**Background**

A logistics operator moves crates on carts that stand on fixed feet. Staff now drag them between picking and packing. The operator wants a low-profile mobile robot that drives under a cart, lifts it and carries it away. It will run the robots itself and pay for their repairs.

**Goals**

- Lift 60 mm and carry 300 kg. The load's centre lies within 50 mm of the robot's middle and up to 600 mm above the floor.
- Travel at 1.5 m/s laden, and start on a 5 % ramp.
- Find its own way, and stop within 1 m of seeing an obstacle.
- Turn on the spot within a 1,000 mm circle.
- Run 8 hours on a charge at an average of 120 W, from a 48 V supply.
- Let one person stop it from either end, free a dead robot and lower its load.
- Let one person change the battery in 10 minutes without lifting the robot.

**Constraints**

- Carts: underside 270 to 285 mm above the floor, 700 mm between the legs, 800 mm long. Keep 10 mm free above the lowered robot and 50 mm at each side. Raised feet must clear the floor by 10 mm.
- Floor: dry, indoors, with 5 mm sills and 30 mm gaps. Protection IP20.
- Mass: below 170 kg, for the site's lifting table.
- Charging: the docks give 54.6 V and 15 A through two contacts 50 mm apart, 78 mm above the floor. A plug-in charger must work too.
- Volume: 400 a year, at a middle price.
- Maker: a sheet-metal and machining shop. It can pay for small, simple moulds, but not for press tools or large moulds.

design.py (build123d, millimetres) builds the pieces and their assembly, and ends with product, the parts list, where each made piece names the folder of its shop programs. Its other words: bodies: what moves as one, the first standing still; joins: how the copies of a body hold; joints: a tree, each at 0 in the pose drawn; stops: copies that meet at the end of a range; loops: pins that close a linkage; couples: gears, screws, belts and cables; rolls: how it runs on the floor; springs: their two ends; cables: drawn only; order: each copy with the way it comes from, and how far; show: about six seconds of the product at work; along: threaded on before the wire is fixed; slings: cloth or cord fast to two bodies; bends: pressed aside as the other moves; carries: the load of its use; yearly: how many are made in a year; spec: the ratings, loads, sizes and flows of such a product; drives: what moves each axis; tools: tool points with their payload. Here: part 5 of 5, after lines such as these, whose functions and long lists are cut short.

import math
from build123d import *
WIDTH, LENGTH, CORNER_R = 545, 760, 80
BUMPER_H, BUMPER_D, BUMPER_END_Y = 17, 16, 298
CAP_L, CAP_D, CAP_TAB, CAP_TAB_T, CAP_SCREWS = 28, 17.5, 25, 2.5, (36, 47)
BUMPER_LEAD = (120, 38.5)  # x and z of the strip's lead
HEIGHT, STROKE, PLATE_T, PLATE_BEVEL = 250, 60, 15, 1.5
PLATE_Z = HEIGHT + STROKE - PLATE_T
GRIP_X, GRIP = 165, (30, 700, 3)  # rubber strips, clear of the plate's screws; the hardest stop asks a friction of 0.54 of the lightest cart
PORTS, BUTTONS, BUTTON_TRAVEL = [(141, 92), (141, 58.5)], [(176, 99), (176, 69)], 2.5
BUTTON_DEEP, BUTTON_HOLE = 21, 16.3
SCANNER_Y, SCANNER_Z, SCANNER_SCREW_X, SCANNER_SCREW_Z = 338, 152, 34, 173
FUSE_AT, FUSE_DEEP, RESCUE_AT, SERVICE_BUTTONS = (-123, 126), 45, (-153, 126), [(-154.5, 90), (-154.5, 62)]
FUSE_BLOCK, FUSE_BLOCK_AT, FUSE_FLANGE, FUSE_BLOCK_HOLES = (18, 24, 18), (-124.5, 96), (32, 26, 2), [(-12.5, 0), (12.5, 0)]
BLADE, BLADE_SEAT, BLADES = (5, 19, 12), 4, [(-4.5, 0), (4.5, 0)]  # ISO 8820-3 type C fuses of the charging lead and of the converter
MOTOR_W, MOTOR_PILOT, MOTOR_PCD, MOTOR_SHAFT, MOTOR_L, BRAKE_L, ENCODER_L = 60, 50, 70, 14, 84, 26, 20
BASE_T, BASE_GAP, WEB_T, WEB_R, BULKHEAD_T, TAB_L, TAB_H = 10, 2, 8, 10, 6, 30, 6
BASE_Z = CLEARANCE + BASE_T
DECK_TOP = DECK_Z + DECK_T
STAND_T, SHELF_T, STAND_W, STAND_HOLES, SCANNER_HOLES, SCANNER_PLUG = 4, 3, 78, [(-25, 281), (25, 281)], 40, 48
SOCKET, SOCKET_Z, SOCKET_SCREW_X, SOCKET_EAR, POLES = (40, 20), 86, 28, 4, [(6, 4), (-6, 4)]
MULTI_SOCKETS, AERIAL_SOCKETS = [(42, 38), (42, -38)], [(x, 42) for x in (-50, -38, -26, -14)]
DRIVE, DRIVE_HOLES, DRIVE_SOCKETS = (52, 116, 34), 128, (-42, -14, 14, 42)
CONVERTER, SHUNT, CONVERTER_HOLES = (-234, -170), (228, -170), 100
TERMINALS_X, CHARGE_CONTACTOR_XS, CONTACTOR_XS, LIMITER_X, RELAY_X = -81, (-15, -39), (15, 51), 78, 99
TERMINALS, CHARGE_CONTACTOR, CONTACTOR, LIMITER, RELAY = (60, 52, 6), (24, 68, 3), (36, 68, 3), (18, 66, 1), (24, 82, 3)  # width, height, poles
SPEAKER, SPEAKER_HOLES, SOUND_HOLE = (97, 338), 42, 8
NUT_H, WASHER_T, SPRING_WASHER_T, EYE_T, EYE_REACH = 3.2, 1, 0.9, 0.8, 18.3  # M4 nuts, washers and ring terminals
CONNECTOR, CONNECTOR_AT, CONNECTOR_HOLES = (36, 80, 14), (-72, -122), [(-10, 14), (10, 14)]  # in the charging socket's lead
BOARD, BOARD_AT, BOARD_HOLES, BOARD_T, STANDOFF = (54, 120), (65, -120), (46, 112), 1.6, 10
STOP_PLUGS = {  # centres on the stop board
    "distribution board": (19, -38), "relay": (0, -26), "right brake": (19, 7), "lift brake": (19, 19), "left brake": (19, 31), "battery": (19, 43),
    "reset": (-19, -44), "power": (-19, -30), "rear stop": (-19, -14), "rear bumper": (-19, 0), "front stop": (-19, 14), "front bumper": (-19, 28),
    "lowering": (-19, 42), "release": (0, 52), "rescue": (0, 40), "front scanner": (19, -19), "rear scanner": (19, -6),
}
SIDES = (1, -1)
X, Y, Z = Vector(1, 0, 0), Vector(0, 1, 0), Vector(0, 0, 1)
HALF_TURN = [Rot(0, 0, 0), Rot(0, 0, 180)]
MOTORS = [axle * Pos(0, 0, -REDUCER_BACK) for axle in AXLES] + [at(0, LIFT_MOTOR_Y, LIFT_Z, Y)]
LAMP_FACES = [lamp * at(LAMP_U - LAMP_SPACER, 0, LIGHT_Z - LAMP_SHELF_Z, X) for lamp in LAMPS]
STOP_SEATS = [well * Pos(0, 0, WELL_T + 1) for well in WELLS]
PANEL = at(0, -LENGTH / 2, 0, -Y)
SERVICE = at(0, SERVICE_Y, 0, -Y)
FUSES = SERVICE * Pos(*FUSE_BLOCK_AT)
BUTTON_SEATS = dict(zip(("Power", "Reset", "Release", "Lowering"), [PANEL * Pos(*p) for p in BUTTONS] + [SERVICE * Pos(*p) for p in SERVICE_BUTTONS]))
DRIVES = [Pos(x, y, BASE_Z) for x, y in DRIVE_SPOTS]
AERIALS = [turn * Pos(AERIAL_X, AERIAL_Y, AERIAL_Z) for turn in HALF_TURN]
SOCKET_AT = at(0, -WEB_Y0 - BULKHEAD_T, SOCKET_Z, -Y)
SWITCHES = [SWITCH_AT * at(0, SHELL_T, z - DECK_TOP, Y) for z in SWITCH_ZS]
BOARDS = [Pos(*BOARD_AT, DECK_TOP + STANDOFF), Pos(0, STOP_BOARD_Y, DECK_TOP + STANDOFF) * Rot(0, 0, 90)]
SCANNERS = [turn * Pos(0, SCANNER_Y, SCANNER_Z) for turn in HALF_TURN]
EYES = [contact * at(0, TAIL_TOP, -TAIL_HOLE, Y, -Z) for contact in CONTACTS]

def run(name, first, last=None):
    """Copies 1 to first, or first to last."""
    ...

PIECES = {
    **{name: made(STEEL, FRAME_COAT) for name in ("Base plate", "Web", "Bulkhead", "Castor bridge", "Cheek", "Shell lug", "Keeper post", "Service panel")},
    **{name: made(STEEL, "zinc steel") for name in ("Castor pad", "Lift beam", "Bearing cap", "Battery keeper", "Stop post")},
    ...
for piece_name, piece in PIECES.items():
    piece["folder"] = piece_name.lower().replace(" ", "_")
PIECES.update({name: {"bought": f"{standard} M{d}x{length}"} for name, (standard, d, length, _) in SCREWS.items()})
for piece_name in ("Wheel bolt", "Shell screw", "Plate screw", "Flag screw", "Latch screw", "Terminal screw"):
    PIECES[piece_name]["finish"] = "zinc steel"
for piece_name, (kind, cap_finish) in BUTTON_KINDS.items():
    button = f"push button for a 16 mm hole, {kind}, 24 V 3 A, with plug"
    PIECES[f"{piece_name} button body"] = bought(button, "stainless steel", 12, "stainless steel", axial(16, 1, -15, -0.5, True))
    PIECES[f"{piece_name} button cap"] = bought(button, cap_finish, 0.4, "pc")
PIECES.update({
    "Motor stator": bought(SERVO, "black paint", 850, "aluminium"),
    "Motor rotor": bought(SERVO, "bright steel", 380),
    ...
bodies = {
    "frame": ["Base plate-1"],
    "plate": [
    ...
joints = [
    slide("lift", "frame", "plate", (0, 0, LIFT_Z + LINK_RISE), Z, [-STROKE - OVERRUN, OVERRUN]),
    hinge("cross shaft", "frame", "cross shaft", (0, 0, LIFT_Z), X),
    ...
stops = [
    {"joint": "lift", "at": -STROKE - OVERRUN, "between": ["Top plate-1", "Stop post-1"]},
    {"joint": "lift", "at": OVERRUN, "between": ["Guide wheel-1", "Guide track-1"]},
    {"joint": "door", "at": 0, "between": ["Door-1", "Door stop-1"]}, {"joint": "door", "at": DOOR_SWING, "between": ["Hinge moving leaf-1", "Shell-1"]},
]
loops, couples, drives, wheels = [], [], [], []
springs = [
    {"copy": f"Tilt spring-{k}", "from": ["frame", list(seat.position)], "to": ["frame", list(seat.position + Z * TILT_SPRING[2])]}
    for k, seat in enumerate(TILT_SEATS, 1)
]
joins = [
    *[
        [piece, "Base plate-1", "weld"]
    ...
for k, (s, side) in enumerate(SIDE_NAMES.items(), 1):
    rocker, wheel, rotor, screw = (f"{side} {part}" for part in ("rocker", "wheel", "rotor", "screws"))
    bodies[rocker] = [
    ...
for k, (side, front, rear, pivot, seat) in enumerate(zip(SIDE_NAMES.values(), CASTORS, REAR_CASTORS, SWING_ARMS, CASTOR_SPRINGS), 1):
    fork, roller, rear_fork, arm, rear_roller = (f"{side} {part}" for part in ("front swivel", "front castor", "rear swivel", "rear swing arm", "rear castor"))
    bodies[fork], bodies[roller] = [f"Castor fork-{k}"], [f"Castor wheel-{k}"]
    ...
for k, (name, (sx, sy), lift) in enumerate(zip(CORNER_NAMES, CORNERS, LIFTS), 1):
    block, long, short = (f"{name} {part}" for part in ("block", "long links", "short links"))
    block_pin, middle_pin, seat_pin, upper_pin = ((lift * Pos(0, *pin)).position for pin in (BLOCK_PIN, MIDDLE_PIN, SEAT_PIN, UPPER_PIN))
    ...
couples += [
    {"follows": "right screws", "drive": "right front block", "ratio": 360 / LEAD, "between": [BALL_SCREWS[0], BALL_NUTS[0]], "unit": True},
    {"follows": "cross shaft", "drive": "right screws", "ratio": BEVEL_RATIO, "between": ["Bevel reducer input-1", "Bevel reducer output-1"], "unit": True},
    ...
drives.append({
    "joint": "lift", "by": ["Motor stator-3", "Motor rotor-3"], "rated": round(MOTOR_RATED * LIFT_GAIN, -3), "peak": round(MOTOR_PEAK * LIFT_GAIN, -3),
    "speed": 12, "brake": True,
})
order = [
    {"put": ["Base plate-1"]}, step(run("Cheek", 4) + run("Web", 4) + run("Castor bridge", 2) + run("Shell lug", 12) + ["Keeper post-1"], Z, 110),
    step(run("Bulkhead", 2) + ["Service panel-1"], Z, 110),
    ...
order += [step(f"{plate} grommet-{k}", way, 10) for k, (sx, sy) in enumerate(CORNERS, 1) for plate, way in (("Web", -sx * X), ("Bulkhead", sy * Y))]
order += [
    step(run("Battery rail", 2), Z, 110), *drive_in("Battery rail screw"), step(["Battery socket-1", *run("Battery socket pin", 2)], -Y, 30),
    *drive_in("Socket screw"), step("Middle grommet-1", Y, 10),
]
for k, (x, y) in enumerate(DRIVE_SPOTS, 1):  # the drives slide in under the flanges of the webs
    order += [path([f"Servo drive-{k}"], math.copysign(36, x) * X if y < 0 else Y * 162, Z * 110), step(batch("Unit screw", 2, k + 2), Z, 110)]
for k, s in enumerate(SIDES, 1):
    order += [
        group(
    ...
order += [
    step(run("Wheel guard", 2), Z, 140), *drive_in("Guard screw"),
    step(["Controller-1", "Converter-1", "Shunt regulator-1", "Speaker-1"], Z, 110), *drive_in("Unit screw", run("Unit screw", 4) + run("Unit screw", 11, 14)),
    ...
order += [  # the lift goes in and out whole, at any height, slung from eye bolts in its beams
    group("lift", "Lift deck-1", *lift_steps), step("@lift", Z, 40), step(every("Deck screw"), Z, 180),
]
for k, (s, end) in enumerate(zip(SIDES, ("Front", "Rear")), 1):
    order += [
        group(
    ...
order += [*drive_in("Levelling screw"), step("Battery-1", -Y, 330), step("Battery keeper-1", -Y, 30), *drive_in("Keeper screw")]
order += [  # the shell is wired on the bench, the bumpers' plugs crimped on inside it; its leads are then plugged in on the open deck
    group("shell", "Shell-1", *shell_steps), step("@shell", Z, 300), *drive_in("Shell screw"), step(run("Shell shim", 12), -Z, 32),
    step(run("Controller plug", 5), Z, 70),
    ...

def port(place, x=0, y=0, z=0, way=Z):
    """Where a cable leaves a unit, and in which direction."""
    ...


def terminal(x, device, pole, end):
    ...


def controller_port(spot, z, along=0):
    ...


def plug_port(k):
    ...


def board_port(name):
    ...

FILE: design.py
def stop_port(name):
    return port(BOARDS[1], *STOP_PLUGS[name], BOARD_T)


def button_port(name):
    return port(BUTTON_SEATS[name], 0, 0, -BUTTON_DEEP, -Z)


def case_port(spot, socket, pole=0):
    return port(Pos(*spot, BASE_Z), socket * 14 + pole * 4, CONVERTER_HOLES / 2 - 6, 16, Y)


def fuse_port(side):
    return port(SERVICE, FUSE_AT[0] + side * 4.5, FUSE_AT[1], -FUSE_DEEP, -Z)


def fuse_block_port(x, y):
    return port(FUSES, x, y, -FUSE_BLOCK[2], -Z)


def scanner_port(k, across):
    return port(SCANNERS[k], across, -SCANNER_PLUG, SCANNER_SCREW_Z - SCANNER_Z, -Y)


def connector_port(end):
    return port(Pos(*CONNECTOR_AT, DECK_TOP), 0, end * CONNECTOR[1] / 2, CONNECTOR[2] / 2, end * Y)


def drive_port(k, socket):
    return port(DRIVES[k], 0, DRIVE_SOCKETS[socket], DRIVE[2] + 4)


def motor_port(k, encoder=False):
    z, half = (-MOTOR_L - BRAKE_L - 9, 7) if encoder else (20 - MOTOR_L, 9)
    side = -1 if k == 2 else (1, -1)[k] * (-1 if encoder else 1)
    return port(MOTORS[k], -38, side * half, z, side * Y)


def brake_port(k):
    return port(MOTORS[k], MOTOR_W / 2, 0, -MOTOR_L - BRAKE_L / 2, X) if k < 2 else port(MOTORS[k], 0, -MOTOR_W / 2, -MOTOR_L - BRAKE_L / 2, -Y)


def cable(d, colour, start, end, legs, on="frame", tied=0):
    """A run in straight legs with bends of 3.3 d. "z120" goes along z to 120, a bare "z" to the end's z,
    and "x40+y60" slants to both. From a rocker, named by on, it hangs free after the bends that are tied to it."""
    corners = [start[0]]
    for leg in legs.split():
        spot = list(corners[-1])
        for move in leg.split("+"):
            k = "xyz".index(move[0])
            spot[k] = float(move[1:] or list(end[0])[k])
        corners.append(Vector(spot))
    ways = [(b - a).normalized() for a, b in zip(corners, corners[1:])]
    points = [(corners[0], ways[0])]
    for corner, before, after in zip(corners[1:], ways, ways[1:]):
        reach = 3.3 * d * math.tan(math.radians(before.get_angle(after)) / 2)
        points += [(corner - before * reach, before), (corner + after * reach, after)]
    points.append((corners[-1], ways[-1]))
    held = [(on, point) for point in points[: 1 + 2 * tied]] + [("frame", point) for point in points[1 + 2 * tied + (on != "frame"):]]
    through = [[body, [round(v, 2) for v in spot], [round(v, 4) for v in way]] for body, (spot, way) in held]
    return {"d": d, "finish": f"{colour} plastic", "through": through}


FRONT, REAR = SIDES
K1, K2 = CONTACTOR_XS
DOCK, PLUG_IN = CHARGE_CONTACTOR_XS

# Rails, none of them shown. All are under 60 V and insulated from the frame, so there is no earth wire.
#   48 V, from the battery through its socket and the service panel's 32 A fuse to the terminal block, 6 mm2. The power button wakes the battery's switch.
#   Drive bus, 48 V, 26 A when the laden robot speeds up on a slope, through contactors 1 and 2 and the inrush limiter, which fills the drives'
#   capacitors with 5.5 A at most; 2.5 mm2 silicone cores to each servo drive. The shunt regulator takes what the motors feed back above 58 V.
#   Charging, 54.6 V, 15 A, through the service panel's 20 A fuse, 2.5 mm2. The front contacts are dead until the controller closes charge contactor 1,
#   the rear socket until the charger's 24 V pilot closes charge contactor 2, whose mirror contact keeps the travel 24 V off.
#   24 V, 6 A, from the converter, which hangs on the service panel's 5 A fuse, to the distribution board. Self-resetting fuses there guard the
#   controller (3 A), the drives' logic and the limit switches (2 A), the lights (0.5 A) and the stop board (3 A).
#   Safe 24 V, 0.4 A, to the lift's drive, and travel 24 V, 0.8 A, to the wheels' drives, from two outputs of the safety relay through both boards;
#   the drives' gates and brake outputs have no other supply.
# Motors: servo drives 1, 2 and 3 feed the right wheel, left wheel and lift motors (orange; 21 A at peak), read their encoders (green) and
#   open their brakes by way of the stop board (brown). The drives and the battery talk to the controller on CAN (purple).
# Sensors: both scanners take 24 V and Ethernet from the controller (blue); the limit switches reach the lift's drive and the controller through the board.
#   Both switches are lit and conduct through the stroke, so the vane, a dead switch and a broken wire all read as the end of travel.
# Stop circuit (yellow): both stop buttons, the brake release button and both bumpers feed the safety relay. It drops both contactors and both of its
#   24 V rails, so the torque goes and the brakes close whatever the controller does. The reset button starts it again. The robot has no fan.
#   The scanners' switching outputs and the controller's watchdog feed it too: a body in the field, a dead scanner or a hung controller drops the
#   travel 24 V, until 2 s after all is clear. The controller picks the field by speed: 1 m at 1.5 m/s, for 0.23 m of delay and 0.63 m of braking.
# Service panel: while the release button is held, it trips the stop circuit and opens the wheels' brakes, through the third contact of both stop
#   buttons; with the battery dead it works from 24 V at the rescue socket. While the lowering button is held, the lift's drive lowers the plate at
#   4 mm/s without the controller, as far as the lower switch and subject to the stop circuit; with the battery flat, on a spare or on the plug-in charger.
# The shell's leads lie loose above the deck and end in plugs there or in its window. The terminal block's three levels are minus, fused plus (charging
#   plus on its charging ways) and drive bus. A cable of several cores is drawn to one clamp or pin only, and ties and spare loops are left out
cables = [
    cable(5, "red", port(SOCKET_AT, *POLES[1], -BULKHEAD_T, -Z), fuse_port(1), "y-22 z38 x-124 y-74 z114 y-224 y-236+z y-296 x+y-306 y"),  # battery plus
    cable(  # fused plus
        5, "red", fuse_port(-1), terminal(TERMINALS_X, TERMINALS, 1, REAR),
        "y-312 x-131+y-304 y-236 y-224+z114 y-52 y-40+z127 y2 x-92 y28 y46+z108 y68 x+y82 y z",
    ),
    cable(5, "black", port(SOCKET_AT, *POLES[0], -BULKHEAD_T, -Z), terminal(TERMINALS_X, TERMINALS, 5, REAR), "y62 y74+z102 y x z"),  # battery minus
    cable(5, "red", terminal(TERMINALS_X, TERMINALS, 6, FRONT), terminal(K1, CONTACTOR, 1, FRONT), "z92 y338 x y z"),  # to the first contactor
    cable(5, "red", terminal(K1, CONTACTOR, 1, REAR), terminal(K2, CONTACTOR, 1, REAR), "z92 x z"),  # contactors in series
    cable(5, "red", terminal(K2, CONTACTOR, 1, FRONT), terminal(LIMITER_X, LIMITER, 1, FRONT), "z92 x z"),  # to the inrush limiter
    cable(5, "red", terminal(LIMITER_X, LIMITER, 1, REAR), terminal(TERMINALS_X, TERMINALS, 6, REAR), "z96 x54 x44+y244 x-22 x-32+y x z"),  # drive bus
    cable(  # right drive supply
        7, "orange", terminal(TERMINALS_X, TERMINALS, 4, REAR), drive_port(0, 1), "z126 x164 y28 x156+y12 y-12 x160+y-24 y z96 x+z80 z",
    ),
    cable(  # left drive supply
        7, "orange", terminal(TERMINALS_X, TERMINALS, 2, REAR), drive_port(1, 1),
        "z100 y200 y184+z76 y142 x-160 z126 y24 x-156+y12 y-12 x-160+y-24 y z96 x+z80 z",
    ),
    cable(7, "orange", terminal(TERMINALS_X, TERMINALS, 3, REAR), drive_port(2, 3), "z112 x-126 x+y214 y z"),  # lift drive supply
    cable(5, "orange", terminal(TERMINALS_X, TERMINALS, 5, FRONT), case_port(SHUNT, -1), "z102 y226 x0 y74 y62+z90 y-34 z48 x150 y-76 x y-98 y-106+z y"),  # shunt regulator
    cable(4, "red", port(SERVICE, FUSE_AT[0], FUSE_AT[1] - 9, -32, -Y), fuse_block_port(0, 6), "z y"),  # main fuse to the fuse block
    cable(  # charging plus, from the 20 A fuse
        4, "red", fuse_block_port(BLADES[0][0], -6), terminal(TERMINALS_X, TERMINALS, 4, FRONT),
        "y-336 x-143+z104 z124 y-224 z96 y-36 z124 y28 y42+z110 y58 y68+z120 y286 x z98 y+z82 z",
    ),
    cable(  # converter plus, from the 5 A fuse
        3, "red", fuse_block_port(BLADES[1][0], -6), case_port(CONVERTER, -1, 1), "y-336 x-138 x-150+z102 x-252 y-114 z76 x+z68 z y",
    ),
    cable(3, "black", terminal(TERMINALS_X, TERMINALS, 1, FRONT), case_port(CONVERTER, -1, -1), "z128 y232 x-166 y-110 x z y"),  # converter minus
    cable(5, "blue", case_port(CONVERTER, 1), board_port("supply"), "y-108 z126 y-280 z172 x-18 x0+z190 x28 y x z"),  # 24 V
    cable(4, "red", port(EYES[0], EYE_REACH, 0, 2, X), terminal(DOCK, CHARGE_CONTACTOR, 1, FRONT), "y z84 x+z78 z"),  # charging contact, plus
    cable(4, "black", port(EYES[1], EYE_REACH, 0, 2, X), terminal(DOCK, CHARGE_CONTACTOR, 3, FRONT), "y x-4 z88 x+z82 z"),  # charging contact, minus
    cable(6, "orange", terminal(DOCK, CHARGE_CONTACTOR, 1, REAR), terminal(TERMINALS_X, TERMINALS, 2, FRONT), "z86 y232+z96 z122 y x z"),  # docked charging
    cable(  # charging socket and its pilot
        6, "orange", port(PANEL, *PORTS[0], -BUTTON_DEEP, -Z), connector_port(REAR), "y-339 x120+z113 z y-268 x78 y-238 x66+y-226 y-186 x y",
    ),
    cable(6, "orange", connector_port(FRONT), terminal(PLUG_IN, CHARGE_CONTACTOR, 1, REAR), "y2 x+y18 y160 z96 y z"),  # on to its contactor
    cable(  # plug-in charging
        6, "orange", terminal(PLUG_IN, CHARGE_CONTACTOR, 1, FRONT), terminal(TERMINALS_X, TERMINALS, 3, FRONT), "z110 x-88 z86 x+z78 z",
    ),
    cable(6, "orange", motor_port(0), drive_port(0, 3), "z110 x y z", "right rocker", 1),  # right motor
    cable(6, "orange", motor_port(1), drive_port(1, 3), "z110 x y z", "left rocker", 1),  # left motor
    cable(6, "orange", motor_port(2), drive_port(2, 2), "z198 y x-78 z93 x z"),  # lift motor
    cable(5, "green", motor_port(0, True), drive_port(0, 2), "z54 x70 z117 x y z", "right rocker", 3),  # right encoder
    cable(5, "green", motor_port(1, True), drive_port(1, 2), "z54 x-70 z117 x y z", "left rocker", 3),  # left encoder
    cable(5, "green", motor_port(2, True), drive_port(2, 1), "z192 x-78 y z94 x z"),  # lift encoder
    cable(3, "brown", brake_port(0), stop_port("right brake"), "y42 z121 y-30 z184 y-204 x16 x10+y x-6 z168 x+z164 z", "right rocker", 2),  # right brake
    cable(3, "brown", brake_port(1), stop_port("left brake"), "y42 z121 y-30 z180 y-152 x+y-164 y-212 z168 y+z164 z", "left rocker", 2),  # left brake
    cable(3, "brown", brake_port(2), stop_port("lift brake"), "z208 y-168 x+y-180 y-212 z168 y+z164 z"),  # lift brake
    cable(  # right drive: CAN, logic, travel 24 V, brake output
        4, "purple", board_port("right drive"), drive_port(0, 0), "z176 y-28 z116 x128 x136+y-34 x156 y-132 x+y-140 y z",
    ),
    cable(  # left drive: CAN, logic, travel 24 V, brake output
        4, "purple", board_port("left drive"), drive_port(1, 0), "z160 x36+z170 z196 y-286 z164 x z120 y z",
    ),
    cable(4, "purple", board_port("lift drive"), drive_port(2, 0), "z178 y-32 x36+y-22 y x-34 z93 x z"),  # lift drive: CAN, logic, safe 24 V, brake output, limits, jog
    cable(6, "grey", board_port("controller"), controller_port(MULTI_SOCKETS[1], 44), "z184 y6 x+y20 y z"),  # controller supply, CAN, lamps and switches
    cable(4, "purple", port(SOCKET_AT, -6, -5, -BULKHEAD_T, -Z), plug_port(3), "y-28 z40 x22 y44 x-16 z90 y z140 x z"),  # battery CAN and thermistor
    cable(  # power button to the battery's switch
        3, "grey", stop_port("battery"), port(SOCKET_AT, 6, -5, -BULKHEAD_T, -Z), "z174 y-198 x-48+y-192 y-34 z102 x-6 y-2 z82 y-18 x+y-26 y-36 y-40+z y",
    ),
    cable(5, "grey", board_port("stop board"), stop_port("distribution board"), "z180 y-156 x+y-166 y z"),  # the 24 V rails, brake outputs and jog
    cable(6, "yellow", stop_port("relay"), terminal(RELAY_X, RELAY, 2, REAR), "z190 x66 y66 z126 y98 x+y116 y z"),  # stop channels, edges, scanners, reset and rails

    cable(4, "grey", terminal(RELAY_X, RELAY, 1, REAR), controller_port(MULTI_SOCKETS[0], 44, 16), "z94 y x z"),  # safety relay's state, controller's watchdog
    cable(4, "grey", terminal(RELAY_X, RELAY, 2, FRONT), terminal(K1, CONTACTOR, 3, FRONT), "z98 x28 z82 x+z78 z"),  # first contactor's coil and mirror contact
    cable(4, "grey", terminal(RELAY_X, RELAY, 1, FRONT), terminal(K2, CONTACTOR, 3, FRONT), "z90 y338 x62 y322 x+y318 y z"),  # second contactor's coil and mirror contact
    cable(3, "grey", terminal(RELAY_X, RELAY, 3, FRONT), terminal(PLUG_IN, CHARGE_CONTACTOR, 3, FRONT), "z110 x-30 z82 x+z78 z"),  # no driving while plugged in
    cable(3, "grey", terminal(DOCK, CHARGE_CONTACTOR, 3, REAR), controller_port(MULTI_SOCKETS[0], 44, -8), "z90 y x z"),  # docking contactor's coil
    cable(4, "yellow", port(STOP_SEATS[0], 0, 0, -47, -Z), stop_port("rear stop"), "y-264 z184 y-292 x y z"),  # rear stop button
    cable(4, "yellow", port(STOP_SEATS[1], 0, 0, -47, -Z), stop_port("front stop"), "y288 x-42 y162 z200 x y z"),  # front stop button
    cable(4, "yellow", port(PANEL, *BUMPER_LEAD, -6, -Z), stop_port("rear bumper"), "y-332 z134 x54 z170 y-224 x y z"),  # rear bumper
    cable(4, "yellow", port(HALF_TURN[1] * PANEL, *BUMPER_LEAD, -6, -Z), stop_port("front bumper"), "y336 x-56 z156 y-182 z196 x y-244 z176 y+z168 z"),  # front bumper
    cable(3, "grey", button_port("Reset"), stop_port("reset"), "y-346 x114 z164 x90 y x z"),  # reset button
    cable(3, "grey", button_port("Power"), stop_port("power"), "y-354 y-350+z100 y-334 z174 y-278 x y z"),  # power button
    cable(4, "yellow", button_port("Release"), stop_port("release"), "y-332 z110 x-148+z118 z158 x-92 y-226 z196 x z176 y+z168 z"),  # brake release button
    cable(3, "grey", button_port("Lowering"), stop_port("lowering"), "y-336 x-112 z150 y-282 x8 z176 y-246 x-16 x-22+y x z"),  # lowering button
    cable(4, "blue", port(SERVICE, *RESCUE_AT, -BUTTON_DEEP, -Z), stop_port("rescue"), "y-330 x-162+y-320 y-282 z166 x-8 y x z"),  # rescue socket
    cable(5, "blue", scanner_port(0, -2), plug_port(0), "y252 x-12+y242 y x z"),  # front scanner
    cable(5, "blue", scanner_port(1, 2), plug_port(1), "y-256 x-66 y-190 y-180+z178 y z140 x+z134 z"),  # rear scanner
    cable(3, "yellow", scanner_port(0, 4), stop_port("front scanner"), "y228 x54 y8 y0+z182 y x z"),  # front scanner's switching outputs
    cable(3, "yellow", scanner_port(1, -4), stop_port("rear scanner"), "y-282 y-274+z166 y-262 x-4+y-254 y-240 x+y-230 y z"),  # rear scanner's switching outputs
    cable(5, "blue", port(PANEL, *PORTS[1], -BUTTON_DEEP, -Z), plug_port(4), "y-334 z98 x126+z112 z156 x56 y98 x+y112 y z"),  # network socket
    cable(3, "white", port(Pos(*SPEAKER, BASE_Z), 0, 0, 34), plug_port(2), "z142 x58 y x z"),  # speaker
    cable(3, "black", port(AERIALS[0], 0, 0, -9, -Z), controller_port(AERIAL_SOCKETS[3], 46), "z58 x226 z178 y266 z150 x58 y x z"),  # right aerial
    cable(3, "black", port(AERIALS[1], 0, 0, -9, -Z), controller_port(AERIAL_SOCKETS[0], 46), "z58 y266 z150 x-54 y z92 x+z86 z"),  # left aerial
    cable(3, "white", port(LAMP_FACES[0], 0, 0, -BOARD_T, -Z), board_port("lamp 1"), "x206+y313.5 x94 y266 z186 y-126 x+y-132 y-148 z168 y+z164 z"),  # right front light
    cable(3, "white", port(LAMP_FACES[1], 0, 0, -BOARD_T, -Z), board_port("lamp 2"), "x206+y-313.5 x190 z170 x94 y-174 y-168+z176 y-152 x66 x60+y x z"),  # right rear light
    cable(3, "white", port(LAMP_FACES[2], 0, 0, -BOARD_T, -Z), board_port("lamp 3"), "x-206+y313.5 x-190 y270 x-38 y30 x36 y z176 x z"),  # left front light
    cable(3, "white", port(LAMP_FACES[3], 0, 0, -BOARD_T, -Z), board_port("lamp 4"), "x-206+y-313.5 x-144 x-138+z154 x-58 y-262 x z176 y z"),  # left rear light
    cable(3, "grey", port(SWITCHES[0], 0, -3.5, 4.5, -Y), board_port("lower switch"), "z168 y30 x z188 y z"),  # lower limit
    cable(3, "grey", port(SWITCHES[1], 0, 3.5, 4.5, Y), board_port("upper switch"), "z178 y102 x60 y x z"),  # upper limit
]

product = {
    "name": "SEER AMB-300J cart-lifting robot",
    "yearly": 400,
    "pieces": PIECES,
    "bodies": bodies,
    "joins": joins,
    "joints": joints,
    "stops": stops,
    "loops": loops,
    "couples": couples,
    "drives": drives,
    "bends": [[buffer, "Lift deck-1"] for buffer in run("Rocker buffer", 2)],
    "springs": springs,
    "slings": [["Skirt-1", "frame", "plate"]],
    "rolls": {"along": list(Y), "wheels": wheels},
    "tools": [{"on": "Top plate-1", "at": [0, 0, PLATE_Z + PLATE_T], "payload_kg": 300}],
    "carries": [{"on": ["Top plate-1"], "newtons": 2943}],
    "cables": cables,
    "order": order,
    "show": [
        {"move": {"lift": -STROKE}, "seconds": 1.2},
        {"move": {"roll": 500}, "seconds": 1.5},
        {"light": True, "move": {"lift": 0}, "seconds": 1.8},
        {"move": {"roll": 0}, "seconds": 1.5},
    ],  # TIG
    "spec": {"size": [LENGTH + 2 * BUMPER_D, WIDTH + 2 * CAP_D, HEIGHT + STROKE + GRIP[2]], "grams": 150000, "volts": 48, "watts": 120, "run_hours": 8, "ip": 20},
}
